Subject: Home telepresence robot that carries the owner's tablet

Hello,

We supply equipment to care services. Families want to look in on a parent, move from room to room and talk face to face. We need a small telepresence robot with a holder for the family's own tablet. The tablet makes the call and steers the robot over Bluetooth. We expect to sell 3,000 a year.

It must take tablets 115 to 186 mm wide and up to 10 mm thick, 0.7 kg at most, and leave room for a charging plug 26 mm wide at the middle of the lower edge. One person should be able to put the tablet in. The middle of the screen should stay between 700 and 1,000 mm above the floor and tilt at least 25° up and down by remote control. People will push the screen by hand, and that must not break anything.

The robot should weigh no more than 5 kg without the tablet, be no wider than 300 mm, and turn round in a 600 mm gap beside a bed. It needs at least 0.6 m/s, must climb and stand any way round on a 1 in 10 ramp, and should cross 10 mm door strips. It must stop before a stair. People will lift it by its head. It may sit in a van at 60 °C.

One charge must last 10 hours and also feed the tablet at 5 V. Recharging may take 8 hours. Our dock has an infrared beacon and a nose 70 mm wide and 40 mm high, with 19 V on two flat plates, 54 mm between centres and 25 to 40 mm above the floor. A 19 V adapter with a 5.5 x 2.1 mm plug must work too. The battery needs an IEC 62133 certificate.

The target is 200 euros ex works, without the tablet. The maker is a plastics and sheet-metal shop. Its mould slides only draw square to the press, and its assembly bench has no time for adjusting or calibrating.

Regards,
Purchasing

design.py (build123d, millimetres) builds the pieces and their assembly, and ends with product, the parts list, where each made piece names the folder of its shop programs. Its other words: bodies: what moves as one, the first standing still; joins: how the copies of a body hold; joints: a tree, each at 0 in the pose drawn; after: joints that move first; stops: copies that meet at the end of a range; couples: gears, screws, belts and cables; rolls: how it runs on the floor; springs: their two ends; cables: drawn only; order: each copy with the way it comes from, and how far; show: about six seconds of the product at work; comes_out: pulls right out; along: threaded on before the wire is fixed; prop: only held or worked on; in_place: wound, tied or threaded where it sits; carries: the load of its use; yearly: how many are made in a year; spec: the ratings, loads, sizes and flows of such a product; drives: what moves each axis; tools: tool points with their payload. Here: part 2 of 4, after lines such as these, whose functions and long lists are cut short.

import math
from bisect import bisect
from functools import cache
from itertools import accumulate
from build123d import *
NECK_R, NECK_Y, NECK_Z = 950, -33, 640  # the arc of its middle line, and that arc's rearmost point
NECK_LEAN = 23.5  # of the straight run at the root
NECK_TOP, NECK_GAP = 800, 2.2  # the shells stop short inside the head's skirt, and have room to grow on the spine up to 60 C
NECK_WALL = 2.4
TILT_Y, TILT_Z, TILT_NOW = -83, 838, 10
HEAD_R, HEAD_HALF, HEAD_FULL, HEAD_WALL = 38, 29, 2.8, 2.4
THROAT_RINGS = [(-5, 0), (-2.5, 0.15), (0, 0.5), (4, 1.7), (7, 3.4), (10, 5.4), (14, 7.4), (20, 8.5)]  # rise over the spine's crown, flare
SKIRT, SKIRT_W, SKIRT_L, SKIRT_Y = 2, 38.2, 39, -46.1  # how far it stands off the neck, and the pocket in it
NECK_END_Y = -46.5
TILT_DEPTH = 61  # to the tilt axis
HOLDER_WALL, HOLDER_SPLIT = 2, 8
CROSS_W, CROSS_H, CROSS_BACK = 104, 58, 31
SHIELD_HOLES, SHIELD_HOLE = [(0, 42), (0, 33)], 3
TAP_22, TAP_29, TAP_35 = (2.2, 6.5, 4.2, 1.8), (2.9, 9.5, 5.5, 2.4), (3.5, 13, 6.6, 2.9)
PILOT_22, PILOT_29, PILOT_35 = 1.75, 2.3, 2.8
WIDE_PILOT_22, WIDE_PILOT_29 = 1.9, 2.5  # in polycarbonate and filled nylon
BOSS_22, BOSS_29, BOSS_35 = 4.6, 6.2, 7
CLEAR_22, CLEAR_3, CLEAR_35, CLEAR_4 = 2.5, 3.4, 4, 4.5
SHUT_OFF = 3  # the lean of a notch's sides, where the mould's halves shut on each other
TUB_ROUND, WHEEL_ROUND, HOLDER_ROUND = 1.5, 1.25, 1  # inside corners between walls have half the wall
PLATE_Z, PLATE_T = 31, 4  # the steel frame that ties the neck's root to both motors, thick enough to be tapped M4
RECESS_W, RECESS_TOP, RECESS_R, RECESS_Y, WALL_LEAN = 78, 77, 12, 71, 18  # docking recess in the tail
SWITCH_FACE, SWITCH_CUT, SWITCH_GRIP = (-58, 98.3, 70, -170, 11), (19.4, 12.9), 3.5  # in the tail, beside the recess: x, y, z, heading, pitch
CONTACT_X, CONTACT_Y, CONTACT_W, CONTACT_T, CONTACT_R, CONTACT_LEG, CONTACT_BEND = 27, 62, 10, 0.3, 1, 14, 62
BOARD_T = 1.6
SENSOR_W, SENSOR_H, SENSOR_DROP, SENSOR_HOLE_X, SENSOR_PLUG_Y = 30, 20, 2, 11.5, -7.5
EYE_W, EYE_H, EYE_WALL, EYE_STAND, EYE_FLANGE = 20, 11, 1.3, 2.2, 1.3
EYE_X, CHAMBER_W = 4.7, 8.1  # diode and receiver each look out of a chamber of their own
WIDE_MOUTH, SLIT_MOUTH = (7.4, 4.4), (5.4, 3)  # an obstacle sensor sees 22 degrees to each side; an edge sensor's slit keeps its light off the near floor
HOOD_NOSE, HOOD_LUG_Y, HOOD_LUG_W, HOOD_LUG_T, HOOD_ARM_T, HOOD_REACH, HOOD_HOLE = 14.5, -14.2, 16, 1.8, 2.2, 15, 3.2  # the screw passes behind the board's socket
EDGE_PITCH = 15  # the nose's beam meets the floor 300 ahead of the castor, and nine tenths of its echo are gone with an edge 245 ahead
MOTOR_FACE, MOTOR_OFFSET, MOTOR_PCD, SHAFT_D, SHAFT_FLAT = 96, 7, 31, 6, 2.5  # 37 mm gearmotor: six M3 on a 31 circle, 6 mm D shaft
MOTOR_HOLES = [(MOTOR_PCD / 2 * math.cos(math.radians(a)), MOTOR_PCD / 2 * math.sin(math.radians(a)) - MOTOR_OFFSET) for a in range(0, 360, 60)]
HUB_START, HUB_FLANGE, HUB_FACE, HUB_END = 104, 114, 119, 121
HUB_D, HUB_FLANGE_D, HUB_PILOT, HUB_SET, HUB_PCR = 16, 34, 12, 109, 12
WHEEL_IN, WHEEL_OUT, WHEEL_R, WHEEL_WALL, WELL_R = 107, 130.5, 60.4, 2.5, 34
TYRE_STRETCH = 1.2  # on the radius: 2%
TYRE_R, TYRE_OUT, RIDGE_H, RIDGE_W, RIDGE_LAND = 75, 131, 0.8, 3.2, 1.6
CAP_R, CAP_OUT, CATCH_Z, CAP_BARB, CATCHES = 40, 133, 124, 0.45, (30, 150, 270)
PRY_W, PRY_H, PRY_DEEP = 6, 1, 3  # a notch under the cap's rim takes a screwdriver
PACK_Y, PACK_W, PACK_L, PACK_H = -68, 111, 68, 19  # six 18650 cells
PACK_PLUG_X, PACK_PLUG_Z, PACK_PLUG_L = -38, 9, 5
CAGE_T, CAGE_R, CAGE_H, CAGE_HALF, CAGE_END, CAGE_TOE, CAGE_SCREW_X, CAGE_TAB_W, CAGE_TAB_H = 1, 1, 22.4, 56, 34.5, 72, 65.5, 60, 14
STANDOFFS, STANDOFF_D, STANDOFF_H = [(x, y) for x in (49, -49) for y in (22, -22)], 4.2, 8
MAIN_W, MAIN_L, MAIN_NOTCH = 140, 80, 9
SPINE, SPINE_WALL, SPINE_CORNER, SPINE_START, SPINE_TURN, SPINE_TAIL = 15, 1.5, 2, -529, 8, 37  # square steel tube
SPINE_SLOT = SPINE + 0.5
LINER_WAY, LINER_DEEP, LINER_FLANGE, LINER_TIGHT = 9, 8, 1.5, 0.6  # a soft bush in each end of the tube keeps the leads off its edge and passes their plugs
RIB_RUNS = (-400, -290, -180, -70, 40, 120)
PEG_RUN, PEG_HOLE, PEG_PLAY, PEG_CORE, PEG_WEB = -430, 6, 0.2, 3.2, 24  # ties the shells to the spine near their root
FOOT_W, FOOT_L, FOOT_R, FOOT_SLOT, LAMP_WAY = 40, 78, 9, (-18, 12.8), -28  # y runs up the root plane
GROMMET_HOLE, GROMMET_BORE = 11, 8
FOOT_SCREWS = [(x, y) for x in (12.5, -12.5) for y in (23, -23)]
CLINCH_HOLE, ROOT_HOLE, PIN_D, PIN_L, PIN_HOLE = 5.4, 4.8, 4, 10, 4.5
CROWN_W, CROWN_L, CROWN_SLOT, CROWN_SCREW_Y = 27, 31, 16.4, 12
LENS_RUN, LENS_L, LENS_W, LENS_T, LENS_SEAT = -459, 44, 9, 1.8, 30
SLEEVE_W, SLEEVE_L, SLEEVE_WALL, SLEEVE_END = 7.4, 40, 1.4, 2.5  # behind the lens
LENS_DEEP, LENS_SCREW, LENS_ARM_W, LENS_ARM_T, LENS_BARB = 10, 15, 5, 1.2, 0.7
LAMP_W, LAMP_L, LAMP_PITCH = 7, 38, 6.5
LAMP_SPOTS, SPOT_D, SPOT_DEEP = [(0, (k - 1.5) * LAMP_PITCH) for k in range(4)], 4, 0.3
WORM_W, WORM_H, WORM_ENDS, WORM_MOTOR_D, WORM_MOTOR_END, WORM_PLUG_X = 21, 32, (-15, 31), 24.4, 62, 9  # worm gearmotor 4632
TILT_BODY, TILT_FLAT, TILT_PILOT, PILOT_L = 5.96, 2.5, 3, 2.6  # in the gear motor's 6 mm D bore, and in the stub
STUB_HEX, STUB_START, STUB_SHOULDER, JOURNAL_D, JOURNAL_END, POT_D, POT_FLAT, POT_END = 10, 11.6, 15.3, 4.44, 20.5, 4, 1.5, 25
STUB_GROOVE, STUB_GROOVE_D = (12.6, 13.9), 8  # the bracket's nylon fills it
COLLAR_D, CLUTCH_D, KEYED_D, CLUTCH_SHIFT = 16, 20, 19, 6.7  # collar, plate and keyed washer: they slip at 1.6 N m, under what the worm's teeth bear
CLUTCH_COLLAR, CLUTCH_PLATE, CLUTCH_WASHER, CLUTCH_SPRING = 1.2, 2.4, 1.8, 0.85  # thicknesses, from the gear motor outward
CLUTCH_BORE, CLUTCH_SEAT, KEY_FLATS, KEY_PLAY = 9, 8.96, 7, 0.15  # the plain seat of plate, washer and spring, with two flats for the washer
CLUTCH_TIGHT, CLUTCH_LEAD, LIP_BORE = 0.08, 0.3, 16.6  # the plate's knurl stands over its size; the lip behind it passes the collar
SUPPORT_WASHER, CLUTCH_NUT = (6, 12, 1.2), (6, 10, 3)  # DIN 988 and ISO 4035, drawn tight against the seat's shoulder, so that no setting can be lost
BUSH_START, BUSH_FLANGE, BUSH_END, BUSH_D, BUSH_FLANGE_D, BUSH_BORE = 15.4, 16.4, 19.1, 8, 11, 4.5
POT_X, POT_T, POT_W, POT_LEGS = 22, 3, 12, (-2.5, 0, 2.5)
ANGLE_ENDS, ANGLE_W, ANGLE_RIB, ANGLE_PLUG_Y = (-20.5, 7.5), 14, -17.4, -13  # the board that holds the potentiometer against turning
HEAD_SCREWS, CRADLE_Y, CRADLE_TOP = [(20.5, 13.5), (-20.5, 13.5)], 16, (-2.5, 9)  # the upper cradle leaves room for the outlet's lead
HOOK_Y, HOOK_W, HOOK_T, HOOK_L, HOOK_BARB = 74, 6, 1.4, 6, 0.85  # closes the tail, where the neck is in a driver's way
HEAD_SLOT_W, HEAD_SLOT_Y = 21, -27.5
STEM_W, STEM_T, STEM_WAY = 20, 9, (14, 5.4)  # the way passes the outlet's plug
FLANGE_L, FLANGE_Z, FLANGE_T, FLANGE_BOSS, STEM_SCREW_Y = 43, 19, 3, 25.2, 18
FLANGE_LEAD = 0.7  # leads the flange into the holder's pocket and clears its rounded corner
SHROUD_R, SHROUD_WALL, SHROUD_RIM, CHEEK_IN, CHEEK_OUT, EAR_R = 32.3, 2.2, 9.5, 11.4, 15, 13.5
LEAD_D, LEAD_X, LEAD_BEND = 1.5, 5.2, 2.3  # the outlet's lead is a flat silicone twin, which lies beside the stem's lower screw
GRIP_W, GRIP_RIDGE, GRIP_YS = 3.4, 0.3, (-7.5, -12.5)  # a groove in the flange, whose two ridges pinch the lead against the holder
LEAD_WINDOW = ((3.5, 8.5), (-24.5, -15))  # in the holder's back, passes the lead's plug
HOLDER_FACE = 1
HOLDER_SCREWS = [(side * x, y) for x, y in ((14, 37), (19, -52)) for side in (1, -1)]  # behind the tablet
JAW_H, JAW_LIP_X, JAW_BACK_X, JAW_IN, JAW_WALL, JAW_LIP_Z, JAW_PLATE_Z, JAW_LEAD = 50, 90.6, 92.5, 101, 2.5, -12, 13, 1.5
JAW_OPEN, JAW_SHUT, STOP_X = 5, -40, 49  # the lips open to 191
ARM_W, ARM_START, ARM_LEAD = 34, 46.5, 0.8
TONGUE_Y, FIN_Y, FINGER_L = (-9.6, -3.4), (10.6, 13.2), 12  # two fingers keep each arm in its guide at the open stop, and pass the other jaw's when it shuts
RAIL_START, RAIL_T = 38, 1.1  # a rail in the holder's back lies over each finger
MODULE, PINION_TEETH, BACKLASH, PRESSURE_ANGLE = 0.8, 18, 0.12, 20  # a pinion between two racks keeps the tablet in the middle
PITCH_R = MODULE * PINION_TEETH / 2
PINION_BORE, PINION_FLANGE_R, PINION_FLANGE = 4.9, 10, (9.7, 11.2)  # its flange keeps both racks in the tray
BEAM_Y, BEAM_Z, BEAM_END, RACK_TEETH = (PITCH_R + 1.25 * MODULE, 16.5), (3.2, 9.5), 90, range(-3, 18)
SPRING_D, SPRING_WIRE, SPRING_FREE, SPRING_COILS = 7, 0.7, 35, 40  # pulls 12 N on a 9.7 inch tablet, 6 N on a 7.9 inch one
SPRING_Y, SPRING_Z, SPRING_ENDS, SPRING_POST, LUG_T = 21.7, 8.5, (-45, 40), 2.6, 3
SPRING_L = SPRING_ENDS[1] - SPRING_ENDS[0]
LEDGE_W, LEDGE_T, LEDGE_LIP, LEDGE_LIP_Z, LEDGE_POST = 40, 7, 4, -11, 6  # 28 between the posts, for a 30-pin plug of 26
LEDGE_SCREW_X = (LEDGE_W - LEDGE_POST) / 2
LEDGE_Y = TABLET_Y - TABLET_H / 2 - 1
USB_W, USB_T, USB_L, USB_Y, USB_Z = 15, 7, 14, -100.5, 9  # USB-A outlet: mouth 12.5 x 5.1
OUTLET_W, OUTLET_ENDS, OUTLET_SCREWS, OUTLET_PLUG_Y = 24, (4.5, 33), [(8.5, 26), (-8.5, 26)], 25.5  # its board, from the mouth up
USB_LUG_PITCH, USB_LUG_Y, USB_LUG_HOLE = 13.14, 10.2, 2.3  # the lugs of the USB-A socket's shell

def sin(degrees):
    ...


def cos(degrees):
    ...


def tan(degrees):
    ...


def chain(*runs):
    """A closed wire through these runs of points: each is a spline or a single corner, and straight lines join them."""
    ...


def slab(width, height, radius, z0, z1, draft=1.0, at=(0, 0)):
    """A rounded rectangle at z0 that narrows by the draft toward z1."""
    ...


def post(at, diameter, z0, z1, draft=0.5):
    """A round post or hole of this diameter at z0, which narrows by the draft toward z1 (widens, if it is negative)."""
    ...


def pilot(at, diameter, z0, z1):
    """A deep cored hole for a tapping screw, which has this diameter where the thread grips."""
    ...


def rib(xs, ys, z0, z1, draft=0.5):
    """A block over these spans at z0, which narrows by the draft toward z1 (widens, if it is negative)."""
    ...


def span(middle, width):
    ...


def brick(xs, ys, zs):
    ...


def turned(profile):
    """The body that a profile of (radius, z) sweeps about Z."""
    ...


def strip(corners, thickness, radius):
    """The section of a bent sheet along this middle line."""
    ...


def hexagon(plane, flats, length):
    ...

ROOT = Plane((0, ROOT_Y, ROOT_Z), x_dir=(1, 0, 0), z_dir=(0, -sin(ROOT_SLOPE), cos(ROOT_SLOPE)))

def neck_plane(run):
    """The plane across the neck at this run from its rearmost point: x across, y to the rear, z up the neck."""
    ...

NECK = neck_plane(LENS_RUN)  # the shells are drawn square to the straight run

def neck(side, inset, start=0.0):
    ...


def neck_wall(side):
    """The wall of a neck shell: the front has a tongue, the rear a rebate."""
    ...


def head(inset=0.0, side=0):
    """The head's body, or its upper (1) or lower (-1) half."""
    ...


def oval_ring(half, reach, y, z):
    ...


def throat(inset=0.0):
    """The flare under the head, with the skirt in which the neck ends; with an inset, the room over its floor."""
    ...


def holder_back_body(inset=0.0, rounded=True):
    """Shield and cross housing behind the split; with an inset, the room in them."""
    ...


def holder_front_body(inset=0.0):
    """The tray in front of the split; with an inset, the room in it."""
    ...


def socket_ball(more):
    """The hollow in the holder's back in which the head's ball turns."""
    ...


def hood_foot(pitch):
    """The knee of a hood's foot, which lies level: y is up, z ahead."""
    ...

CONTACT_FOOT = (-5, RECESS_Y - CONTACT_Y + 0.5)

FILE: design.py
def make_contact():
    """A foot under the tub's floor, and a spring leg that stands off the recess's wall."""
    back, knee = CONTACT_FOOT
    with BuildPart() as contact:
        with BuildSketch(Plane.YZ):
            add(strip([(back, -CONTACT_T / 2), (knee, -CONTACT_T / 2), (knee + CONTACT_LEG * cos(CONTACT_BEND), CONTACT_LEG * sin(CONTACT_BEND) - CONTACT_T / 2)], CONTACT_T, CONTACT_R))
        extrude(amount=CONTACT_W / 2, both=True)
        Cylinder(CLEAR_3 / 2, 3, mode=Mode.SUBTRACT)
    return contact.part


def hood_tube(width, inset, pitch, x=0):
    """The hood's nose, or with an inset a room in it; its face leans as the tub's wall does."""
    with BuildPart() as nose:
        add(slab(width, EYE_H - 2 * inset, max(2 - inset, 0.6), -1 if inset else EYE_STAND, HOOD_NOSE + 4, 0.6, (x, 0)))
        split(bisect_by=Plane((0, 0, HOOD_NOSE - 0.2 - inset), z_dir=(0, sin(pitch - WALL_LEAN), cos(pitch - WALL_LEAN))), keep=Keep.BOTTOM)
    return nose.part


def pitched_hood(pitch, mouth):
    """Holds a sensor board; an opaque wall parts its two chambers from the board to the face."""
    screw_z, screws = -HOOD_REACH * cos(pitch), [(SENSOR_HOLE_X, 0), (-SENSOR_HOLE_X, 0)]
    root = 3 * sin(pitch)
    with BuildPart() as foot:  # it has its full thickness under the screw
        add(rib(span(0, HOOD_LUG_W - 1), span(HOOD_LUG_T / 2, HOOD_LUG_T + 2 * (root - screw_z) * tan(0.6)), root, screw_z - 3.5, 0.6))
        with BuildSketch(Plane.XZ.offset(-3)):
            with Locations((0, screw_z)):
                Circle(HOOD_HOLE / 2)
            if pitch:  # a slanting foot is slotted, so that its mould needs no slanting slide
                Polygon(*[(x, screw_z - 4) for x in span(0, HOOD_HOLE + 0.2)], *[(x, screw_z) for x in span(0, -HOOD_HOLE)], align=None)
        extrude(amount=4, mode=Mode.SUBTRACT)
    with BuildPart() as hood:
        add(slab(SENSOR_W, EYE_H + 3, 2, EYE_STAND, EYE_STAND + EYE_FLANGE))
        add([hood_tube(EYE_W, 0, pitch), slab(EYE_W, EYE_H, 2, EYE_STAND, 0), hood_foot(pitch) * foot.part])
        add(rib(span(0, HOOD_LUG_W), (HOOD_LUG_Y, -EYE_H / 2 + 0.6), EYE_STAND, EYE_STAND + HOOD_ARM_T, 1))
        add([post(at, BOSS_22, EYE_STAND + 0.5, end, 1) for at in screws for end in (0, 7)])
        add([cut for x in (EYE_X, -EYE_X) for cut in (hood_tube(CHAMBER_W, EYE_WALL, pitch, x), slab(*mouth, 1, EYE_STAND, HOOD_NOSE + 4, 0, (x, 0)))], mode=Mode.SUBTRACT)
        add([post(at, PILOT_22, -1, 8, 0) for at in screws], mode=Mode.SUBTRACT)
    return hood.part


def make_sensor_hood():
    return pitched_hood(0, WIDE_MOUTH)


def make_edge_hood():
    return pitched_hood(EDGE_PITCH, SLIT_MOUTH)


def bare_board(width, length, middle, holes, hole):
    with BuildPart() as board:
        with BuildSketch():
            with Locations(middle):
                RectangleRounded(width, length, 2)
            with Locations(*holes):
                Circle(hole / 2, mode=Mode.SUBTRACT)
        extrude(amount=BOARD_T)
    return board.part


SENSOR_BOARD = (SENSOR_W, SENSOR_H, (0, -SENSOR_DROP), [(SENSOR_HOLE_X, 0), (-SENSOR_HOLE_X, 0)], 2.4)
MAIN_BOARD = (MAIN_W, MAIN_L, (0, 0), STANDOFFS, 3.2)
LAMP_BOARD = (LAMP_W, LAMP_L, (0, 0), [(0, LENS_SCREW), (0, -LENS_SCREW)], 2.4)
ANGLE_BOARD = (ANGLE_ENDS[1] - ANGLE_ENDS[0], ANGLE_W, (sum(ANGLE_ENDS) / 2, 0), [(0, 0)], 5)
OUTLET_BOARD = (OUTLET_W, OUTLET_ENDS[1] - OUTLET_ENDS[0], (0, sum(OUTLET_ENDS) / 2), OUTLET_SCREWS, 2.4)


def make_sensor_board():
    return bare_board(*SENSOR_BOARD)


def make_edge_board():
    return bare_board(*SENSOR_BOARD)


def make_dock_board():
    return bare_board(*SENSOR_BOARD)


def make_main_board():
    """Notched over the strap's screws, so that it comes out with the strap."""
    with BuildPart() as board:
        add(bare_board(*MAIN_BOARD))
        with BuildSketch():
            with Locations((MAIN_W / 2, 0), (-MAIN_W / 2, 0)):
                SlotCenterToCenter(MAIN_W - 2 * CAGE_SCREW_X, MAIN_NOTCH)
        extrude(amount=BOARD_T, mode=Mode.SUBTRACT)
    return board.part


def make_lamp_board():
    return bare_board(*LAMP_BOARD)


def make_angle_board():
    return bare_board(*ANGLE_BOARD)


def make_outlet_board():
    with BuildPart() as board:
        add(bare_board(*OUTLET_BOARD))
        add([post((x, USB_LUG_Y), USB_LUG_HOLE, 0, BOARD_T, 0) for x in span(0, USB_LUG_PITCH)], mode=Mode.SUBTRACT)
    return board.part


def pad(width, length, thickness):
    with BuildPart() as sheet:
        with BuildSketch():
            RectangleRounded(width, length, 2)
        extrude(amount=thickness)
    return sheet.part


PADS = {"battery": (88, 56, 5), "jaw": (19, JAW_H - 4, 8), "back": (44, 60, 1), "ledge": (LEDGE_POST - 1, 11, 1)}


def make_battery_pad():
    return pad(*PADS["battery"])


# ---- Wheels
HUB_SCREWS = [(HUB_PCR * cos(a), HUB_PCR * sin(a)) for a in (90, 210, 330)]
TYRE_MIDDLE = (WHEEL_IN + TYRE_OUT) / 2


def make_hub():
    with BuildPart() as hub:
        add(turned([(0, HUB_START), (HUB_D / 2, HUB_START), (HUB_D / 2, HUB_FLANGE), (HUB_FLANGE_D / 2, HUB_FLANGE), (HUB_FLANGE_D / 2, HUB_FACE), (HUB_PILOT / 2, HUB_FACE), (HUB_PILOT / 2, HUB_END), (0, HUB_END)]))
        rims = hub.edges().filter_by(GeomType.CIRCLE)
        chamfer([e for e in rims if e.radius > HUB_D or e.arc_center.Z in (HUB_START, HUB_END)], 0.5)
        add([post((0, 0), SHAFT_D, HUB_START, HUB_END, 0), *[post(at, 3, HUB_FLANGE, HUB_FACE, 0) for at in HUB_SCREWS]], mode=Mode.SUBTRACT)  # 6 H7, three M3
        with BuildSketch(Plane.XZ):
            with Locations((0, HUB_SET)):
                Circle(2)  # M4 for the set screw
        extrude(amount=HUB_D, mode=Mode.SUBTRACT)
    return hub.part


def catch_windows():
    return [rib((WELL_R - 3.5, WELL_R + 4), span(0, 12), CATCH_Z, WHEEL_IN, -2).rotate(Axis.Z, a) for a in CATCHES]


def make_wheel():
    back, (ridge0, ridge1) = WHEEL_OUT - WHEEL_WALL, span(TYRE_MIDDLE, RIDGE_W)
    heel, behind_well, behind_rim, in_well = (WELL_R + 1.8, HUB_FACE), (WELL_R + 2.2, back), (WHEEL_R - WHEEL_WALL - 0.2, back), (WELL_R - 0.3, HUB_FACE + WHEEL_WALL)
    with BuildPart() as wheel:
        with BuildSketch(Plane.XZ) as section:
            Polygon(
                (HUB_PILOT / 2 + 0.1, HUB_FACE), heel, behind_well, behind_rim, (WHEEL_R - WHEEL_WALL + 0.2, WHEEL_IN),
                (WHEEL_R - 0.15, WHEEL_IN), (WHEEL_R, ridge0), *[(WHEEL_R + RIDGE_H, z) for z in span(TYRE_MIDDLE, RIDGE_LAND)], (WHEEL_R, ridge1), (WHEEL_R - 0.15, WHEEL_OUT),
                (WELL_R + 0.6, WHEEL_OUT), (WELL_R, WHEEL_OUT - 0.8), in_well, (HUB_PILOT / 2 + 0.1, HUB_FACE + WHEEL_WALL), align=None)
            fillet([section.vertices().sort_by_distance(corner)[0] for corner in (behind_well, behind_rim, in_well)], WHEEL_ROUND)
            fillet(section.vertices().sort_by_distance(heel)[0], WHEEL_ROUND + WHEEL_WALL)
        revolve(axis=Axis.Z)
        with PolarLocations(0, 6):
            add(rib((WELL_R + 1, WHEEL_R - 1), span(0, 1.5), back + 0.5, HUB_FACE + WHEEL_WALL))
        add([*catch_windows(), *[post(at, CLEAR_3, HUB_FACE - 1, CATCH_Z, 0) for at in HUB_SCREWS]], mode=Mode.SUBTRACT)
    return wheel.part


def make_tyre():
    bore, (ridge0, ridge1) = WHEEL_R - TYRE_STRETCH, span(TYRE_MIDDLE, RIDGE_W)
    with BuildPart() as tyre:
        with BuildSketch(Plane.XZ) as section:
            Polygon((bore, WHEEL_IN), (TYRE_R, WHEEL_IN), (TYRE_R, TYRE_OUT), (bore, TYRE_OUT), (bore, ridge1), *[(bore + RIDGE_H, z) for z in span(TYRE_MIDDLE, -RIDGE_LAND)], (bore, ridge0), align=None)
            fillet(section.vertices().group_by(Axis.X)[-1], 4)
        revolve(axis=Axis.Z)
        with PolarLocations(66, 30):
            add(post((0, 0), 7.5, WHEEL_IN - 1, TYRE_OUT - 7, 1), mode=Mode.SUBTRACT)  # cored from the inner side
    return tyre.part


def pry_notch(reach):
    """Under the cap's rim, beside the catch at -Y."""
    return brick(span(0, PRY_W), (PRY_DEEP - CAP_R, -reach), (WHEEL_OUT, WHEEL_OUT + PRY_H))


def make_cap():
    """The barbs have a ramp on both sides, so that it can be prised off at its notch."""
    arm, barb = WELL_R - 0.35, WELL_R - 0.2 + CAP_BARB
    with BuildPart() as cap:
        add(post((0, 0), 2 * CAP_R, WHEEL_OUT, CAP_OUT, 3))
        fillet(cap.edges().sort_by(Axis.Z)[-1], 1.5)
        for angle in CATCHES:
            with BuildSketch(Plane.XZ.rotated((0, 0, angle - 8))):
                Polygon((arm - 1.4, WHEEL_OUT + 1), (arm - 1.2, CATCH_Z - 3), (arm - 0.2, CATCH_Z - 3), (barb, CATCH_Z - 1), (barb, CATCH_Z - 0.6), (arm, CATCH_Z), (arm + 0.1, WHEEL_OUT + 1), align=None)
            revolve(axis=Axis.Z, revolution_arc=16)
        add(pry_notch(CAP_R + 1), mode=Mode.SUBTRACT)
    return cap.part


# ---- Neck
LENS = Plane((0, LENS_DEEP - LENS_SEAT, 0), x_dir=(1, 0, 0), z_dir=(0, -1, 0))  # the lamp board's face, in the shells' frame
LENS_SCREWS = [(0, LENS_SCREW), (0, -LENS_SCREW)]
PEG = Plane((0, 0, PEG_RUN - LENS_RUN), x_dir=(1, 0, 0), z_dir=(0, 1, 0))


def stadium(length, width, z0, z1, draft):
    return slab(width, length, width / 2 - 0.01, z0, z1, draft)


def neck_ends():
    """All that lies under the root plane, and all over the neck's top."""
    return [NECK.to_local_coords(ROOT * brick((-200, 200), (-400, 400), (-400, 0))), NECK.to_local_coords(brick((-200, 200), (-400, 400), (NECK_TOP - NECK_GAP, NECK_TOP + 300)))]


def neck_shell(side):
    """Wall and saddle ribs of the front (-1) or rear (1) shell."""
    with BuildPart() as ribs:
        for run in RIB_RUNS:
            middle = NECK.to_local_coords(neck_plane(run).origin)
            add(Plane(middle, x_dir=(1, 0, 0), z_dir=(0, side, 0)) * rib((-40, 40), span(0, 1.1), 2.6, 45, -0.5))
            seat = Plane(neck_plane(run).origin, x_dir=(1, 0, 0), z_dir=neck_plane(run).y_dir * -side) * rib(span(0, SPINE + 0.1), (-12, 12), -SPINE / 2 - 0.05, 8, -1.5)
            add(NECK.to_local_coords(seat), mode=Mode.SUBTRACT)
        add(neck(side, NECK_WALL / 2 - 0.3), mode=Mode.INTERSECT)
    with BuildPart() as shell:
        add(neck_wall(side))
        add(neck_ends(), mode=Mode.SUBTRACT)
        add(ribs.part)
    return shell.part


@cache
def make_neck_front():
    with BuildPart() as shell:
        add(neck_shell(-1))
        add(LENS * slab(SLEEVE_W + 2 * SLEEVE_WALL, SLEEVE_L + 2 * SLEEVE_WALL, 1 + SLEEVE_WALL, SLEEVE_END, LENS_DEEP - 0.3, -0.5))
        add(LENS * stadium(LENS_L + 0.3, LENS_W + 0.3, LENS_DEEP, LENS_DEEP + 3, -2), mode=Mode.SUBTRACT)
        add(LENS * slab(SLEEVE_W, SLEEVE_L, 1, LENS_DEEP + 1, 0, -0.5), mode=Mode.SUBTRACT)
    return shell.part


@cache
def make_neck_rear():
    with BuildPart() as peg:
        add(PEG * post((0, 0), PEG_HOLE - PEG_PLAY, SPINE / 2 - SPINE_WALL + 0.1, 40, -0.5))
        add(PEG * rib(span(0, 1.1), span(0, PEG_WEB), SPINE / 2 + 0.2, 40, -0.5))
        add(PEG * post((0, 0), PEG_CORE, SPINE / 2 - SPINE_WALL, 40), mode=Mode.SUBTRACT)
        add(neck(1, NECK_WALL / 2 - 0.3), mode=Mode.INTERSECT)
    with BuildPart() as shell:
        add(neck_shell(1))
        add(peg.part)
    return shell.part


def make_lens():
    """Carries the lamp board, snaps into the neck from outside, and can be prised out with it."""
    arm, knee = SLEEVE_L / 2 - 0.15, SLEEVE_END + 0.2
    with BuildPart() as lens:
        add(stadium(LENS_L, LENS_W, LENS_DEEP, LENS_DEEP + LENS_T, 2))
        fillet(lens.edges().group_by(Axis.Z)[-1], 0.6)
        with BuildSketch(Plane.YZ):
            Polygon((arm - LENS_ARM_T, LENS_DEEP), (arm - LENS_ARM_T + 0.1, 0.2), (arm - 0.3, 0.2), (arm + LENS_BARB, knee - LENS_BARB - 0.3), (arm + LENS_BARB, knee - LENS_BARB), (arm, knee), (arm, LENS_DEEP), align=None)
            mirror(about=Plane.YZ)
        extrude(amount=LENS_ARM_W / 2, both=True)
        add([rib((side * (SLEEVE_W / 2 - 1.2), side * (SLEEVE_W / 2 - 0.1)), span(0, 20), LENS_DEEP, LENS_DEEP - 3, 1) for side in (1, -1)])
        add([post(at, BOSS_22, 0, LENS_DEEP, -0.5) for at in LENS_SCREWS])
        add([pilot(at, WIDE_PILOT_22, 0, LENS_DEEP - 1) for at in LENS_SCREWS], mode=Mode.SUBTRACT)
        add([post(at, SPOT_D, LENS_DEEP + LENS_T, LENS_DEEP + LENS_T - SPOT_DEEP, 45) for at in LAMP_SPOTS], mode=Mode.SUBTRACT)  # a dimple over each lamp
    return lens.part


SPINE_RUNS = (SPINE_START, -math.radians(NECK_LEAN) * NECK_R, math.radians(SPINE_TURN) * NECK_R)


def make_spine():
    start, bend, out = (neck_plane(run) for run in SPINE_RUNS)
    with BuildPart() as spine:
        with BuildLine():
            Line(start.origin, bend.origin)
            ThreePointArc(bend.origin, neck_plane(0).origin, out.origin)
            Line(out.origin, out.origin + out.z_dir * SPINE_TAIL)
        with BuildSketch(start):
            RectangleRounded(SPINE, SPINE, SPINE_CORNER)
            RectangleRounded(SPINE - 2 * SPINE_WALL, SPINE - 2 * SPINE_WALL, SPINE_CORNER - SPINE_WALL, mode=Mode.SUBTRACT)
        sweep()
        add(NECK.location * (PEG * post((0, 0), PEG_HOLE, 0, SPINE, 0)), mode=Mode.SUBTRACT)
    return spine.part


def make_spine_liner():
    side = SPINE - 2 * SPINE_WALL + LINER_TIGHT
    with BuildPart() as liner:
        add([slab(SPINE, SPINE, SPINE_CORNER, 0, LINER_FLANGE), slab(side, side, 1.5, 0, -LINER_DEEP, 0.5)])
        chamfer(liner.edges().group_by(Axis.Z)[0], 0.6)
        add(slab(LINER_WAY, LINER_WAY, 1.5, -LINER_DEEP, LINER_FLANGE, -0.5), mode=Mode.SUBTRACT)
    return liner.part


def make_spine_foot():
    with BuildPart() as plate:
        with BuildSketch():
            RectangleRounded(FOOT_W, FOOT_L, FOOT_R)
            with Locations((0, sum(FOOT_SLOT) / 2)):
                Rectangle(SPINE_SLOT, FOOT_SLOT[1] - FOOT_SLOT[0], mode=Mode.SUBTRACT)
            with Locations((0, LAMP_WAY)):
                Circle(GROMMET_HOLE / 2, mode=Mode.SUBTRACT)
            with Locations(*FOOT_SCREWS):
                Circle(2, mode=Mode.SUBTRACT)  # M4
        extrude(amount=PLATE_T)
    return plate.part


CROWN_SCREWS = [(0, CROWN_SCREW_Y), (0, -CROWN_SCREW_Y)]
CROWN_Y = NECK_END_Y + 0.3  # the slot's rear end bears on the tube


def make_spine_crown():
    with BuildPart() as plate:
        with BuildSketch():
            RectangleRounded(CROWN_W, CROWN_L, 9)
            Rectangle(SPINE_SLOT, CROWN_SLOT, mode=Mode.SUBTRACT)
            with Locations(*CROWN_SCREWS):
                Circle(1.5, mode=Mode.SUBTRACT)  # M3
        extrude(amount=PLATE_T)
    return plate.part


# ---- Head
HEAD_FLOOR = NECK_TOP - TILT_Z + HEAD_WALL
HEAD_SEAT = -2.2  # under the heads of its screws
HEAD_LAP = 1


def head_slot(side):
    return rib(span(0, HEAD_SLOT_W), (-60, HEAD_SLOT_Y), -2 * side, 45 * side, -1)


def head_towers(more):
    """The hollows under the two screws and the hook; with more, their backs."""
    top = HEAD_SEAT * (1 - more / 1.6)
    return [*[post(at, 6.2 + 2 * more, top, -45, -1) for at in HEAD_SCREWS], slab(HOOK_W + 2 + 2 * more, 6 + 2 * more, 0.8 + more, top, -45, -1, (0, HOOK_Y - 0.5))]


def head_ribs(side):
    """Cradles for the gearmotor, the bushes and the angle board in the upper (1) or lower (-1) shell."""
    top, deep = 0.05 * side, 45 * side
    with BuildPart() as ribs:
        add([rib(CRADLE_TOP if side > 0 else span(0, 80), span(CRADLE_Y, 1.2), top, deep, -0.5), rib(span(0, 18), span(WORM_MOTOR_END - 6, 1.2), top, deep, -0.5)])
        add(rib(span(0, WORM_W + 0.1), (0, 30), side * (WORM_H / 2 + 0.05), -side, -0.5), mode=Mode.SUBTRACT)
        add(Solid.make_cylinder(WORM_MOTOR_D / 2 + 0.05, 20, Plane((0, WORM_MOTOR_END - 15, 0), z_dir=(0, 1, 0))), mode=Mode.SUBTRACT)
        for way, flange in ((1, BUSH_FLANGE), (-1, BUSH_FLANGE + CLUTCH_SHIFT)):
            add(rib((way * (flange + 0.1), way * (flange + 1.7)), (-7.5, HEAD_SCREWS[0][1]), top, deep, -0.5))
        add(rib((BUSH_FLANGE + 1, 40), span(ANGLE_RIB, 1.6), top, deep, -0.5))
        add(rib(span(POT_X - BOARD_T / 2, BOARD_T + 0.2), span(ANGLE_RIB, 4), side * ANGLE_W / 2, -side, -0.5), mode=Mode.SUBTRACT)
        add(Solid.make_cylinder(BUSH_D / 2 + 0.02, 50, Plane((-28, 0, 0), z_dir=(1, 0, 0))), mode=Mode.SUBTRACT)
    return ribs.part


def skirt_pocket():
    """The neck's top slides in it as it warms and cools."""
    top = NECK_TOP - TILT_Z
    return Solid.make_loft([oval_ring(SKIRT_W / 2 + more, SKIRT_L / 2 + more, SKIRT_Y - TILT_Y, z) for z, more in ((top, 0), (top + THROAT_RINGS[0][0] - 1, 0.1))], ruled=True)


@cache
def make_head_lower():
    with BuildPart() as room:
        add([head(HEAD_WALL), throat(HEAD_WALL)])
        add([head_ribs(-1), *head_towers(1.6)], mode=Mode.SUBTRACT)
    with BuildPart() as shell:
        add(head(0, -1))
        add(throat())
        add(head(HEAD_WALL / 2 + 0.1) & brick((-50, 50), (-60, 100), (-2, HEAD_LAP)))
        add(room.part, mode=Mode.SUBTRACT)
        add([head_slot(-1), *head_towers(0), *[post(at, CLEAR_3, -4, 1, 0) for at in HEAD_SCREWS]], mode=Mode.SUBTRACT)
        add(brick(span(0, HOOK_W + 0.4), (HOOK_Y - HOOK_T - HOOK_BARB - 0.3, HOOK_Y + 0.05), (-4, 1)), mode=Mode.SUBTRACT)
        add(skirt_pocket(), mode=Mode.SUBTRACT)
        with BuildSketch(Plane.XY.offset(HEAD_FLOOR + 0.5)):
            with Locations((0, CROWN_Y - TILT_Y)):
                RectangleRounded(SPINE_SLOT + 0.4, CROWN_SLOT + 0.4, 0.5)
                with Locations(*CROWN_SCREWS):
                    Circle(CLEAR_3 / 2)
        extrude(amount=-HEAD_WALL - 1, mode=Mode.SUBTRACT)
    return shell.part


@cache
def make_head_upper():
    with BuildPart() as room:
        add(head(HEAD_WALL))
        add([head_ribs(1), *[post(at, BOSS_29, 0, 45, -0.5) for at in HEAD_SCREWS], rib(span(0, HOOK_W), (HOOK_Y - HOOK_T, HOOK_Y + HOOK_BARB), 0, 45, -0.5)], mode=Mode.SUBTRACT)
    with BuildPart() as shell:
        add(head(0, 1))
        add((head(HEAD_WALL / 2 - 0.05) - head(HEAD_WALL + 0.2)) & brick((-50, 50), (-60, 100), (-2, HEAD_LAP + 0.2)), mode=Mode.SUBTRACT)
        add(room.part, mode=Mode.SUBTRACT)
        add([head_slot(1), *[pilot(at, PILOT_29, -1, 22) for at in HEAD_SCREWS]], mode=Mode.SUBTRACT)
        with BuildSketch(Plane.YZ):
            back, tip, catch = HOOK_Y - HOOK_T, HOOK_Y + HOOK_BARB, HEAD_SEAT - 0.05
            Polygon((back, 0), (back + 0.1, -HOOK_L), (HOOK_Y - 0.4, -HOOK_L), (tip, catch - 0.8), (tip, catch), (HOOK_Y, catch), (HOOK_Y, 0), align=None)
        extrude(amount=HOOK_W / 2, both=True)
    return shell.part


PLATE_AT, WASHER_AT, SPRING_AT, SEAT_END, NUT_AT = accumulate((CHEEK_IN + CLUTCH_COLLAR, CLUTCH_PLATE, CLUTCH_WASHER, CLUTCH_SPRING, SUPPORT_WASHER[2]))  # the clutch, from the head's middle
THREAD_START, THREAD_END, SHAFT_END = NUT_AT - 0.1, STUB_SHOULDER + CLUTCH_SHIFT, BUSH_END + CLUTCH_SHIFT - 0.3
SHAFT_START, KEY_START = 0.1 - STUB_START - PILOT_L, WASHER_AT - 0.3


def make_tilt_shaft():
    """Along Z, with the clutch at +Z: a collar, a plain seat with two flats, an M6 thread and a journal."""
    pilot_r, body_r, journal_r, shoulder = TILT_PILOT / 2 - 0.03, TILT_BODY / 2, JOURNAL_D / 2, SHAFT_START + PILOT_L
    with BuildPart() as shaft:
        add(turned([
            (0, SHAFT_START), (pilot_r - 0.3, SHAFT_START), (pilot_r, SHAFT_START + 0.3), (pilot_r, shoulder), (body_r - 0.4, shoulder), (body_r, shoulder + 0.4),
            (body_r, CHEEK_IN), (COLLAR_D / 2, CHEEK_IN), (COLLAR_D / 2, PLATE_AT), (CLUTCH_SEAT / 2, PLATE_AT), (CLUTCH_SEAT / 2, SEAT_END), (body_r, SEAT_END),
            (body_r, THREAD_END - 0.4), (body_r - 0.4, THREAD_END), (journal_r, THREAD_END), (journal_r, SHAFT_END - 0.4), (journal_r - 0.4, SHAFT_END), (0, SHAFT_END),
        ]))
        add(brick((-5, 5), (-5, -TILT_FLAT), (shoulder, CHEEK_IN - 0.1)), mode=Mode.SUBTRACT)
        add([brick((-5, 5), (side * KEY_FLATS / 2, side * 5), (KEY_START, SEAT_END)) for side in (1, -1)], mode=Mode.SUBTRACT)
    return shaft.part


def make_clutch_plate():
    """Its knurled rim is pressed hot into the bracket's ear, down to the lip; the shaft's collar and the keyed washer squeeze it."""
    with BuildPart() as plate:
        add(post((0, 0), CLUTCH_D, PLATE_AT, WASHER_AT, 0))
        add(post((0, 0), CLUTCH_BORE, PLATE_AT, WASHER_AT, 0), mode=Mode.SUBTRACT)  # 9 H7
        chamfer(plate.edges().group_by(Axis.Z)[0], CLUTCH_LEAD)
    return plate.part

def make_clutch_washer():
    """Keyed on the seat's two flats, and ground, since its thickness sets the spring."""
    with BuildPart() as washer:
        add(post((0, 0), KEYED_D, 0, CLUTCH_WASHER, 0))
        with BuildSketch():
            Circle((CLUTCH_BORE + KEY_PLAY) / 2)
            Rectangle(KEYED_D, KEY_FLATS + KEY_PLAY, mode=Mode.INTERSECT)
        extrude(amount=CLUTCH_WASHER, mode=Mode.SUBTRACT)
    return washer.part


def stub_seat():
    """Drilled for the shaft's end."""
    return turned([(0, STUB_START), (TILT_PILOT / 2, STUB_START), (TILT_PILOT / 2, STUB_START + PILOT_L), (0, STUB_START + PILOT_L + TILT_PILOT / 2 * tan(31))])


@cache
def make_tilt_stub():
    """Moulded into the bracket's other ear: it carries the shaft's end, runs in a bush, and turns the potentiometer with the holder even when the clutch slips."""
    journal_r, tip_r = JOURNAL_D / 2, POT_D / 2
    with BuildPart() as stub:
        add(hexagon(Plane.XY.offset(STUB_START), STUB_HEX, STUB_SHOULDER - STUB_START))
        add(Pos(0, 0, STUB_GROOVE[0]) * flat_washer(STUB_GROOVE_D, 2 * STUB_HEX, STUB_GROOVE[1] - STUB_GROOVE[0]), mode=Mode.SUBTRACT)
        add(turned([(0, STUB_SHOULDER), (journal_r, STUB_SHOULDER), (journal_r, JOURNAL_END), (tip_r, JOURNAL_END), (tip_r, POT_END - 0.4), (tip_r - 0.4, POT_END), (0, POT_END)]))
        add(stub_seat(), mode=Mode.SUBTRACT)
        add(brick((-5, 5), (-5, -POT_FLAT), (POT_X - 1, POT_END + 1)), mode=Mode.SUBTRACT)
    return stub.part


def make_tilt_bush():
    with BuildPart() as bush:
        add(turned([(BUSH_BORE / 2, BUSH_START), (BUSH_FLANGE_D / 2, BUSH_START), (BUSH_FLANGE_D / 2, BUSH_FLANGE), (BUSH_D / 2, BUSH_FLANGE), (BUSH_D / 2, BUSH_END - 0.3), (BUSH_D / 2 - 0.3, BUSH_END), (BUSH_BORE / 2, BUSH_END)]))
    return bush.part


TILT_AXLE = Plane((0, 0, TILT_DEPTH), x_dir=(0, 1, 0), z_dir=(1, 0, 0))  # in the holder's frame
STUB_AXLE = TILT_AXLE.location * Rot(0, 180, 0)
STEM_SCREWS = [(0, STEM_SCREW_Y), (0, -STEM_SCREW_Y)]


def shroud_drum(radius):
    """Crowned a little, for the slides beside the stem."""
    return TILT_AXLE * turned([(0, -20), (radius - 0.2, -20), (radius, 0), (radius - 0.2, 20), (0, 20)])


def shaft_way(reach):
    """The clutch plate's seat in the ear at +X, with its lead-in and its lip, and the way on into the stub in the other ear."""
    seat_r, mouth = (CLUTCH_D - CLUTCH_TIGHT) / 2, CHEEK_OUT - 0.1
    seat = turned([(0, 0), (LIP_BORE / 2, 0), (LIP_BORE / 2, PLATE_AT), (seat_r, PLATE_AT), (seat_r, mouth - CLUTCH_LEAD), (seat_r + CLUTCH_LEAD, mouth), (seat_r + CLUTCH_LEAD, reach), (0, reach)])
    return TILT_AXLE * seat + hexagon(TILT_AXLE, STUB_HEX, -STUB_START) + STUB_AXLE * stub_seat()


def lead_groove():
    """Takes the outlet's lead from the stem's way, round a soft corner, down the flange's face."""
    wall, floor, end = -STEM_WAY[1] / 2, FLANGE_Z + LEAD_D, -FLANGE_L / 2 - 1
    ridges = [(y + aside, floor - rise) for y in GRIP_YS for aside, rise in ((1, 0), (0.4, GRIP_RIDGE), (-0.4, GRIP_RIDGE), (-1, 0))]
    with BuildPart() as groove:
        with BuildSketch(Plane.YZ) as side:
            Polygon((end, floor - 3), (0, floor - 3), (0, floor + 3), (wall + 0.1, floor + 3), (wall - 0.1, floor), *ridges, (end, floor), align=None)
            fillet(side.vertices().sort_by_distance((wall, floor, 0))[0], LEAD_BEND)
        extrude(amount=STEM_W)
        add(rib(span(LEAD_X, GRIP_W), (end, 1), floor + 3, floor - 3, -0.5), mode=Mode.INTERSECT)
    return groove.part


def make_tilt_bracket():
    """A scoop that closes the head's slot, with two ears, and a stem whose flange is screwed to the holder above and below the axis."""
    rim, front, back = TILT_DEPTH - SHROUD_RIM, TILT_DEPTH - SHROUD_R, FLANGE_Z + FLANGE_T
    with BuildPart() as ears:
        with BuildSketch(Plane.YZ) as side:
            Polygon((-17.5, rim), (17.5, rim), (0, TILT_DEPTH + 42), align=None)
            fillet(side.vertices().sort_by(Axis.Y)[-1], EAR_R)
        extrude(amount=CHEEK_OUT, both=True)
        add(rib(span(0, 2 * CHEEK_OUT), (-50, 50), rim, TILT_DEPTH + 20), mode=Mode.INTERSECT)
    with BuildPart() as stem:
        add(slab(STEM_W, FLANGE_L, 3, front + 1.5, FLANGE_Z, 0.5))
        chamfer(stem.edges().group_by(Axis.Z)[0], FLANGE_LEAD)
        across = Plane.YZ.shift_origin((0, 0, back + 10))
        add([across * slab(30, 20, 1.5, 0, way * STEM_W, -0.6, (side * (STEM_T / 2 + 15), 0)) for way in (1, -1) for side in (1, -1)], mode=Mode.SUBTRACT)
        add([post(at, BOSS_29, back - 1, FLANGE_BOSS) for at in STEM_SCREWS])
    with BuildPart() as bracket:
        add(shroud_drum(SHROUD_R) & rib(span(0, 2 * CHEEK_OUT), (-50, 50), rim, front - 1))
        add([ears.part, stem.part])
        add(shroud_drum(SHROUD_R - SHROUD_WALL) & rib(span(0, 2 * CHEEK_IN + 0.4), (-50, 50), TILT_DEPTH + EAR_R + 1, front), mode=Mode.SUBTRACT)
        add([post(at, WIDE_PILOT_29, FLANGE_Z - 1, FLANGE_BOSS + 1, 0) for at in STEM_SCREWS], mode=Mode.SUBTRACT)
        add([slab(*STEM_WAY, 1.5, front + 4, FLANGE_Z - 1, -0.5), slab(*STEM_WAY, 1.5, front + 1.2, front + 3.2, -45), lead_groove()], mode=Mode.SUBTRACT)
        add([shaft_way(20), STUB_AXLE * make_tilt_stub()], mode=Mode.SUBTRACT)
    return bracket.part


# ---- Holder
STEM_SEAT = FLANGE_Z - 2.4
FRONT_FLOOR = HOLDER_FACE + HOLDER_WALL
LEDGE_SCREWS = [(x, LEDGE_Y - LEDGE_T / 2) for x in (LEDGE_SCREW_X, -LEDGE_SCREW_X)]
JAW_BACK = JAW_PLATE_Z + JAW_WALL
OUTLET = Pos(0, USB_Y, USB_Z + USB_T / 2 + BOARD_T) * Rot(0, 180, 0)  # its board, whose parts face the tablet
LUG_Z = SPRING_Z - SPRING_WIRE / 2  # the springs' eyes lie on it


def both_ends(*solids):
    return [s.rotate(Axis.Z, angle) for s in solids for angle in (0, 180)]


def back_notches():
    return both_ends(rib((CROSS_W / 2 - 4, CROSS_W / 2 + 9), span(0, ARM_W + 0.4), JAW_BACK + 0.2, 0, -SHUT_OFF)) + [rib(span(0, USB_W + 0.2), (USB_Y - 9, USB_Y + 6), USB_Z + USB_T / 2 + 0.1, 0, -SHUT_OFF)]


def front_notches():
    return both_ends(rib((CROSS_W / 2 - 4, CROSS_W / 2 + 9), (BEAM_Y[0] - 0.2, BEAM_Y[1] + 0.2), FRONT_FLOOR, 20, -SHUT_OFF)) + [rib(span(0, USB_W + 0.2), (USB_Y - 9, USB_Y + 6), USB_Z - USB_T / 2 - 0.1, 20, -SHUT_OFF)]


def lead_window():
    return rib(*LEAD_WINDOW, FLANGE_Z + HOLDER_ROUND, STEM_SEAT - 1, -SHUT_OFF)


def flange_pocket(more):
    """Takes the tilt bracket's flange; with more, its back."""
    with BuildPart() as pocket:
        add(slab(STEM_W + 0.1 + 2 * more, FLANGE_L + 0.1 + 2 * more, 3 + more, FLANGE_Z - more * (FLANGE_Z - STEM_SEAT) / HOLDER_WALL, CROSS_BACK + 1, -1))
        fillet(pocket.edges().group_by(Axis.Z)[0], HOLDER_ROUND + more * 0.8)
    return pocket.part


def spring_post(x, root):
    """Takes a spring's eye; x is its side toward the coils, and it stands away from the middle."""
    return rib((x, x + math.copysign(SPRING_POST, x)), span(SPRING_Y, SPRING_POST + 0.6), root, JAW_PLATE_Z - 0.4)


def front_towers(more):
    return [post(at, 6.2 + 2 * more, HOLDER_SPLIT - 2 * (1 - more / 1.6), HOLDER_FACE + (1 if more > 1 else -3), -1) for at in HOLDER_SCREWS]


@cache
def make_holder_back():
    seats = [tuple((OUTLET * Pos(at)).position) for at in OUTLET_SCREWS]
    with BuildPart() as room:
        add(holder_back_body(HOLDER_WALL))
        for dent in (socket_ball(1 + HOLDER_WALL), flange_pocket(HOLDER_WALL)):
            add(dent, mode=Mode.SUBTRACT)
            fillet(room.edges(Select.NEW), HOLDER_ROUND)
        add([*[post(at, BOSS_29, HOLDER_SPLIT, CROSS_BACK + 2, -1) for at in HOLDER_SCREWS], *[post(p, BOSS_22, z, CROSS_BACK, -1) for *p, z in seats]], mode=Mode.SUBTRACT)
        add(both_ends(*[rib((RAIL_START, CROSS_W / 2), span(sum(ys) / 2, RAIL_T), JAW_BACK + 0.2, CROSS_BACK, -0.5) for ys in (TONGUE_Y, FIN_Y)]), mode=Mode.SUBTRACT)
    with BuildPart() as shell:
        add(holder_back_body())
        add([room.part, socket_ball(1)], mode=Mode.SUBTRACT)
        add([*back_notches(), flange_pocket(0), lead_window()], mode=Mode.SUBTRACT)
        add([post(at, 3.2, STEM_SEAT - 1, FLANGE_Z + 1, 0) for at in STEM_SCREWS] + [post(at, SHIELD_HOLE, STEM_SEAT - 4, CROSS_BACK, 0) for at in SHIELD_HOLES], mode=Mode.SUBTRACT)
        add([pilot((x, y), PILOT_29, HOLDER_SPLIT - 1, HOLDER_SPLIT + (11 if y > 0 else 15)) for x, y in HOLDER_SCREWS] + [post(p, PILOT_22, z - 1, z + 6.5, 0) for *p, z in seats], mode=Mode.SUBTRACT)
    return shell.part


@cache
def make_holder_front():
    root, outer, inner, end = FRONT_FLOOR - 0.5, BEAM_Y[1] + 0.2, PITCH_R - MODULE - 0.2, CROSS_W / 2 - HOLDER_WALL
    with BuildPart() as room:
        add(holder_front_body(HOLDER_WALL))
        add(front_towers(1.6), mode=Mode.SUBTRACT)
        fillet(room.edges().group_by(Axis.Z)[0], HOLDER_ROUND)
        add([post(at, TAP_22[2] + 0.4, FRONT_FLOOR, HOLDER_SPLIT, -1) for at in LEDGE_SCREWS])  # a flat seat under each head
    with BuildPart() as shell:
        add(holder_front_body())
        add(room.part, mode=Mode.SUBTRACT)
        # For each jaw: two guides, the stops for its lug and its tail, the spring's post with its buttress, and the wall under the arm
        add(both_ends(
            rib((-end - 1, end + 1), (outer, outer + 1.3), root, LUG_Z - LUG_T - 0.2),
            *[rib((side * (PINION_FLANGE_R + 1), side * (end + 1)), (inner - 1.3, inner), root, HOLDER_SPLIT - 0.2) for side in (1, -1)],
            rib((STOP_X, end + 1), (outer, SPRING_Y + 1), root, HOLDER_SPLIT - 0.2),
            rib((-end - 1, -STOP_X), (inner - 0.5, outer + 0.5), root, HOLDER_SPLIT - 0.2),
            spring_post(SPRING_ENDS[0], root), rib((-end - 1, SPRING_ENDS[0] - 1), span(SPRING_Y, 1.3), root, HOLDER_SPLIT),
            rib((end + 0.2, end + 1.8), (0.3 - ARM_W / 2, BEAM_Y[0] - 0.5), HOLDER_SPLIT - 1, JAW_PLATE_Z - 0.3),
        ))
        add(post((0, 0), PINION_BORE - 0.25, root, PINION_FLANGE[1] + 0.2))
        add([*front_notches(), *front_towers(0), *[post(at, CLEAR_3, 0, 9, 0) for at in HOLDER_SCREWS], *[post(at, CLEAR_22, 0, 4, 0) for at in LEDGE_SCREWS]], mode=Mode.SUBTRACT)
        add(pilot((0, 0), PILOT_22, PINION_FLANGE[1] + 1, FRONT_FLOOR), mode=Mode.SUBTRACT)
    return shell.part


def jaw_throat(side, reach=JAW_H / 2 + 1):
    """The room in the jaw's hook, from its middle to its top (1) or bottom (-1)."""
    across = Plane((0, 0, 0), x_dir=(1, 0, 0), z_dir=(0, side, 0))
    with BuildPart() as throat:
        add(across * rib((JAW_LIP_X, JAW_IN), (-side * JAW_LIP_Z, -side * JAW_PLATE_Z), 0, reach, -0.5))
        fillet([e for e in throat.edges() if e.center().X > JAW_IN - 1 and abs(e.tangent_at().Y) > 0.9], JAW_WALL / 2)
    return throat.part


def jaw_channel(start, top):
    """Cores the beam from start outward, and leaves walls of 2."""
    with BuildPart() as channel:
        add(rib((start + 2, BEAM_END - 2), (BEAM_Y[0] + 2, BEAM_Y[1] - 2), top, 0, -0.5))
        fillet([e for e in channel.edges() if e.center().Z > 1], HOLDER_ROUND)
    return channel.part


def make_jaw():
    """Drawn as it holds the tablet."""
    front, outside, pitch = JAW_LIP_Z - JAW_WALL, JAW_IN + JAW_WALL + 0.5, math.pi * MODULE
    root, tip = (pitch / 4 - BACKLASH / 4 + depth * MODULE * tan(PRESSURE_ANGLE) for depth in (1.5, -1))
    with BuildPart() as tooth:
        with BuildSketch(Plane.XY.offset(BEAM_Z[1])):
            Polygon((-tip, PITCH_R - MODULE), (tip, PITCH_R - MODULE), (root, PITCH_R + 1.5 * MODULE), (-root, PITCH_R + 1.5 * MODULE), align=None)
        extrude(amount=BEAM_Z[0] - BEAM_Z[1], taper=0.5)
    with BuildPart() as jaw:
        # The hook, with a lead-in at its lip, and the arm
        add([slab(40, JAW_H, 2.5, JAW_PLATE_Z, z, 1, (outside - 20, 0)) for z in (front, JAW_BACK)])
        fillet(jaw.edges().group_by(Axis.Z)[0] + jaw.edges().group_by(Axis.Z)[-1], 1.8)
        with BuildSketch(Plane.XZ):
            Polygon((JAW_LIP_X + JAW_LEAD, front), (outside + 1, front), (outside + 1, JAW_BACK), (JAW_BACK_X, JAW_BACK), (JAW_BACK_X, JAW_LIP_Z + 1), (JAW_LIP_X, JAW_LIP_Z + 1), (JAW_LIP_X, front + JAW_LEAD), align=None)
        extrude(amount=JAW_H, both=True, mode=Mode.INTERSECT)
        add([jaw_throat(1), jaw_throat(-1)], mode=Mode.SUBTRACT)
        add(brick((ARM_START, JAW_BACK_X + 1), span(0, ARM_W), (JAW_PLATE_Z, JAW_BACK)))
        chamfer(jaw.edges().group_by(Axis.X)[0].sort_by(Axis.Z)[-1], ARM_LEAD)
        # The beam, cored along its length and deeper where the arm covers it, with its rack
        add([rib((-STOP_X - JAW_SHUT, BEAM_END), BEAM_Y, BEAM_Z[1], BEAM_Z[0]), rib((ARM_START, BEAM_END), BEAM_Y, BEAM_Z[1], JAW_PLATE_Z, -0.5)])
        add(rib((0, ARM_START), span(0, JAW_H), BEAM_Z[1], JAW_BACK + 1, -0.5), mode=Mode.SUBTRACT)
        add([rib((ARM_START - FINGER_L, ARM_START + 2), ys, z, JAW_BACK) for ys, z in ((TONGUE_Y, JAW_PLATE_Z), (FIN_Y, BEAM_Z[1]))])
        add([jaw_channel(-STOP_X - JAW_SHUT, BEAM_Z[1] - 2), jaw_channel(ARM_START, JAW_PLATE_Z)], mode=Mode.SUBTRACT)
        with Locations(*[(k * pitch, 0) for k in RACK_TEETH]):
            add(tooth.part)
        # The lug that carries the spring's post and stops the jaw
        add([brick((SPRING_ENDS[1], STOP_X - JAW_OPEN), (BEAM_Y[1] - 1, SPRING_Y + 2), (LUG_Z - LUG_T, LUG_Z)), spring_post(SPRING_ENDS[1], LUG_Z)])
    return jaw.part


def make_pinion():
    base_r, tip_r, root_r = PITCH_R * cos(PRESSURE_ANGLE), PITCH_R + MODULE, PITCH_R - 1.25 * MODULE

    def flank(radius, side):
        """The point of a tooth's involute at this radius."""
        roll, at_pitch = (math.sqrt(max((r / base_r) ** 2 - 1, 0)) for r in (radius, PITCH_R))
        angle = (math.pi * MODULE - BACKLASH) / (4 * PITCH_R) + at_pitch - math.atan(at_pitch) - roll + math.atan(roll)
        return radius * math.cos(angle), side * radius * math.sin(angle)

    radii = [base_r + (tip_r - base_r) * k / 5 for k in range(6)]
    with BuildPart() as pinion:
        with BuildSketch(Plane.XY.offset(BEAM_Z[0])):
            Circle(root_r)
            with PolarLocations(0, PINION_TEETH):
                add(Face(chain([flank(root_r - 0.2, -1)], [flank(r, -1) for r in radii], [flank(r, 1) for r in radii[::-1]], [flank(root_r - 0.2, 1)])))
        extrude(amount=PINION_FLANGE[0] - BEAM_Z[0])
        add(post((0, 0), 2 * PINION_FLANGE_R, *PINION_FLANGE, 2))
        add(post((0, 0), PINION_BORE, BEAM_Z[0], PINION_FLANGE[1]), mode=Mode.SUBTRACT)
    return pinion.part


def make_jaw_spring():
    with BuildPart() as spring:
        with BuildSketch():
            Circle(SPRING_D / 2)
            Circle(SPRING_D / 2 - SPRING_WIRE, mode=Mode.SUBTRACT)
        extrude(amount=SPRING_L)
    return spring.part


def make_ledge():
    """A lip on two posts; the tablet's charging plug passes between them."""
    middle = LEDGE_Y - LEDGE_T / 2
    with BuildPart() as ledge:
        add(slab(LEDGE_W, LEDGE_T + LEDGE_LIP, 2, LEDGE_LIP_Z, LEDGE_LIP_Z - 2, 3, (0, middle + LEDGE_LIP / 2)))
        fillet(ledge.edges().group_by(Axis.Z)[0], 1.2)
        add([slab(LEDGE_POST, LEDGE_T, 2, LEDGE_LIP_Z, HOLDER_FACE, 0.5, at) for at in LEDGE_SCREWS])
        add([pilot(at, PILOT_22, HOLDER_FACE + 1, LEDGE_LIP_Z + 1) for at in LEDGE_SCREWS], mode=Mode.SUBTRACT)
    return ledge.part


def make_jaw_pad():
    return pad(*PADS["jaw"])


def make_back_pad():
    return pad(*PADS["back"])


def make_ledge_pad():
    return pad(*PADS["ledge"])


# ---- Bought parts
def screw(thread, length, head, height, pointed=False):
    """A pan head screw with its cross recess."""
    tip = (0.1 * thread, 0.8 * thread) if pointed else (0.38 * thread, 0.12 * thread)
    with BuildPart() as body:
        add(turned([(0, -length), (tip[0], -length), (thread / 2, tip[1] - length), (thread / 2, 0), (head / 2, 0), (head / 2, 0.5 * height), (0.32 * head, height), (0, height)]))
        with BuildSketch(Plane.XY.offset(height)):
            Rectangle(0.5 * head, 0.12 * head)
            Rectangle(0.12 * head, 0.5 * head)
        extrude(amount=-0.55 * height, mode=Mode.SUBTRACT)
    return body.part


def make_set_screw():
    with BuildPart() as body:
        add(turned([(0, -5), (1.55, -5), (2, -4.5), (2, 0), (0, 0)]))
        with BuildSketch():
            RegularPolygon(1, 6, major_radius=False)
        extrude(amount=-2, mode=Mode.SUBTRACT)
    return body.part


def hex_nut(thread, flats, height):
    with BuildPart() as nut:
        with BuildSketch():
            RegularPolygon(flats / 2, 6, major_radius=False)
            Circle(thread / 2, mode=Mode.SUBTRACT)
        extrude(amount=height)
    return nut.part


def flat_washer(bore, outside, thickness):
    return turned([(bore / 2, 0), (outside / 2, 0), (outside / 2, thickness), (bore / 2, thickness)])


def make_clinch_nut():
    return turned([(2, -0.9), (CLINCH_HOLE / 2, -0.9), (CLINCH_HOLE / 2, 0), (3.95, 0), (3.95, 2), (2, 2)])


def make_standoff():
    return turned([(1.5, 0), (STANDOFF_D / 2, 0), (STANDOFF_D / 2, STANDOFF_H), (1.5, STANDOFF_H)])


def make_pilot_pin():
    """Its head bears at z = 0, and the ridges of its grooves stand over its diameter."""
    ridge_r = PIN_D / 2 + 0.05
    return turned([(0, -2.4), (2, -2.1), (3.5, -0.8), (3.5, 0), (ridge_r, 0), (ridge_r, PIN_L - 2), (PIN_D / 2 - 0.8, PIN_L), (0, PIN_L)])


def make_grommet():
    bore_r, neck_r, lip_r = GROMMET_BORE / 2, GROMMET_HOLE / 2, GROMMET_HOLE / 2 + 1.2
    return turned([(bore_r, -1.5), (neck_r, -1.5), (lip_r, 0), (neck_r, 0), (neck_r, PLATE_T), (lip_r, PLATE_T), (lip_r, PLATE_T + 1), (bore_r, PLATE_T + 1.5)])


def make_jack():
    """Panel face at z = 0."""
    return turned([(0, -13), (3.25, -13), (3.25, -8), (4, -8), (4, 0), (5, 0), (5, 2), (2.85, 2), (2.85, -7), (1, -7), (1, 0.5), (0, 0.5)])


def make_ring_terminal():
    with BuildPart() as terminal:
        with BuildSketch():
            Circle(3)
            Rectangle(3.4, 9, align=(Align.CENTER, Align.MAX))
            Circle(1.6, mode=Mode.SUBTRACT)
        extrude(amount=0.8)
        add(brick(span(0, 3.4), (-9, -5), (0, 3)))
    return terminal.part


def make_switch():
    """Panel face at z = 0; a spring wing at each end catches behind the panel."""
    with BuildPart() as switch:
        add([brick(span(0, 21), span(0, 15), (0, 2)), brick(span(0, 19), span(0, 12.7), (-11, 0)), *[brick(span(x, 0.8), span(0, 4.8), (-17, -11)) for x in (3.5, -3.5)]])
        with BuildSketch(Plane.XZ):
            Polygon((-8.3, 2), (8.3, 2), (8.3, 5), (0, 3), (-8.3, 2.6), align=None)
            Polygon((-9.4, -8), (9.4, -8), (10.5, -SWITCH_GRIP), (-10.5, -SWITCH_GRIP), align=None)
        extrude(amount=4.5, both=True)
    return switch.part


def make_battery():
    with BuildPart() as pack:
        Box(PACK_W, PACK_L, PACK_H, align=(Align.CENTER, Align.CENTER, Align.MIN))
        fillet(pack.edges().filter_by(Axis.Y), 8)
        add(brick(span(PACK_PLUG_X, 13), (PACK_L / 2, PACK_L / 2 + PACK_PLUG_L), span(PACK_PLUG_Z, 8)))  # keyed socket
    return pack.part


def make_drive_motor():
    """Gearbox, motor and encoder behind the face at z = 0."""
    centre = (0, -MOTOR_OFFSET)
    with BuildPart() as motor:
        add([post(centre, 37, 0, -26, 0), post(centre, 34.5, -26, -57, 0), post(centre, 33, -57, -72, 0), post((0, 0), 12, 0, 6, 0)])
        add([post((0, 0), SHAFT_D + 0.03, -10, 7, 0), *[post(at, 3, 1, -4, 0) for at in MOTOR_HOLES]], mode=Mode.SUBTRACT)
    return motor.part


def make_drive_shaft():
    with BuildPart() as shaft:
        add(post((0, 0), SHAFT_D - 0.02, -9.9, 21.5, 0))
        chamfer(shaft.edges().sort_by(Axis.Z)[-1], 0.4)
        add(brick((-5, 5), (-5, -SHAFT_FLAT), (6.5, 22)), mode=Mode.SUBTRACT)
    return shaft.part
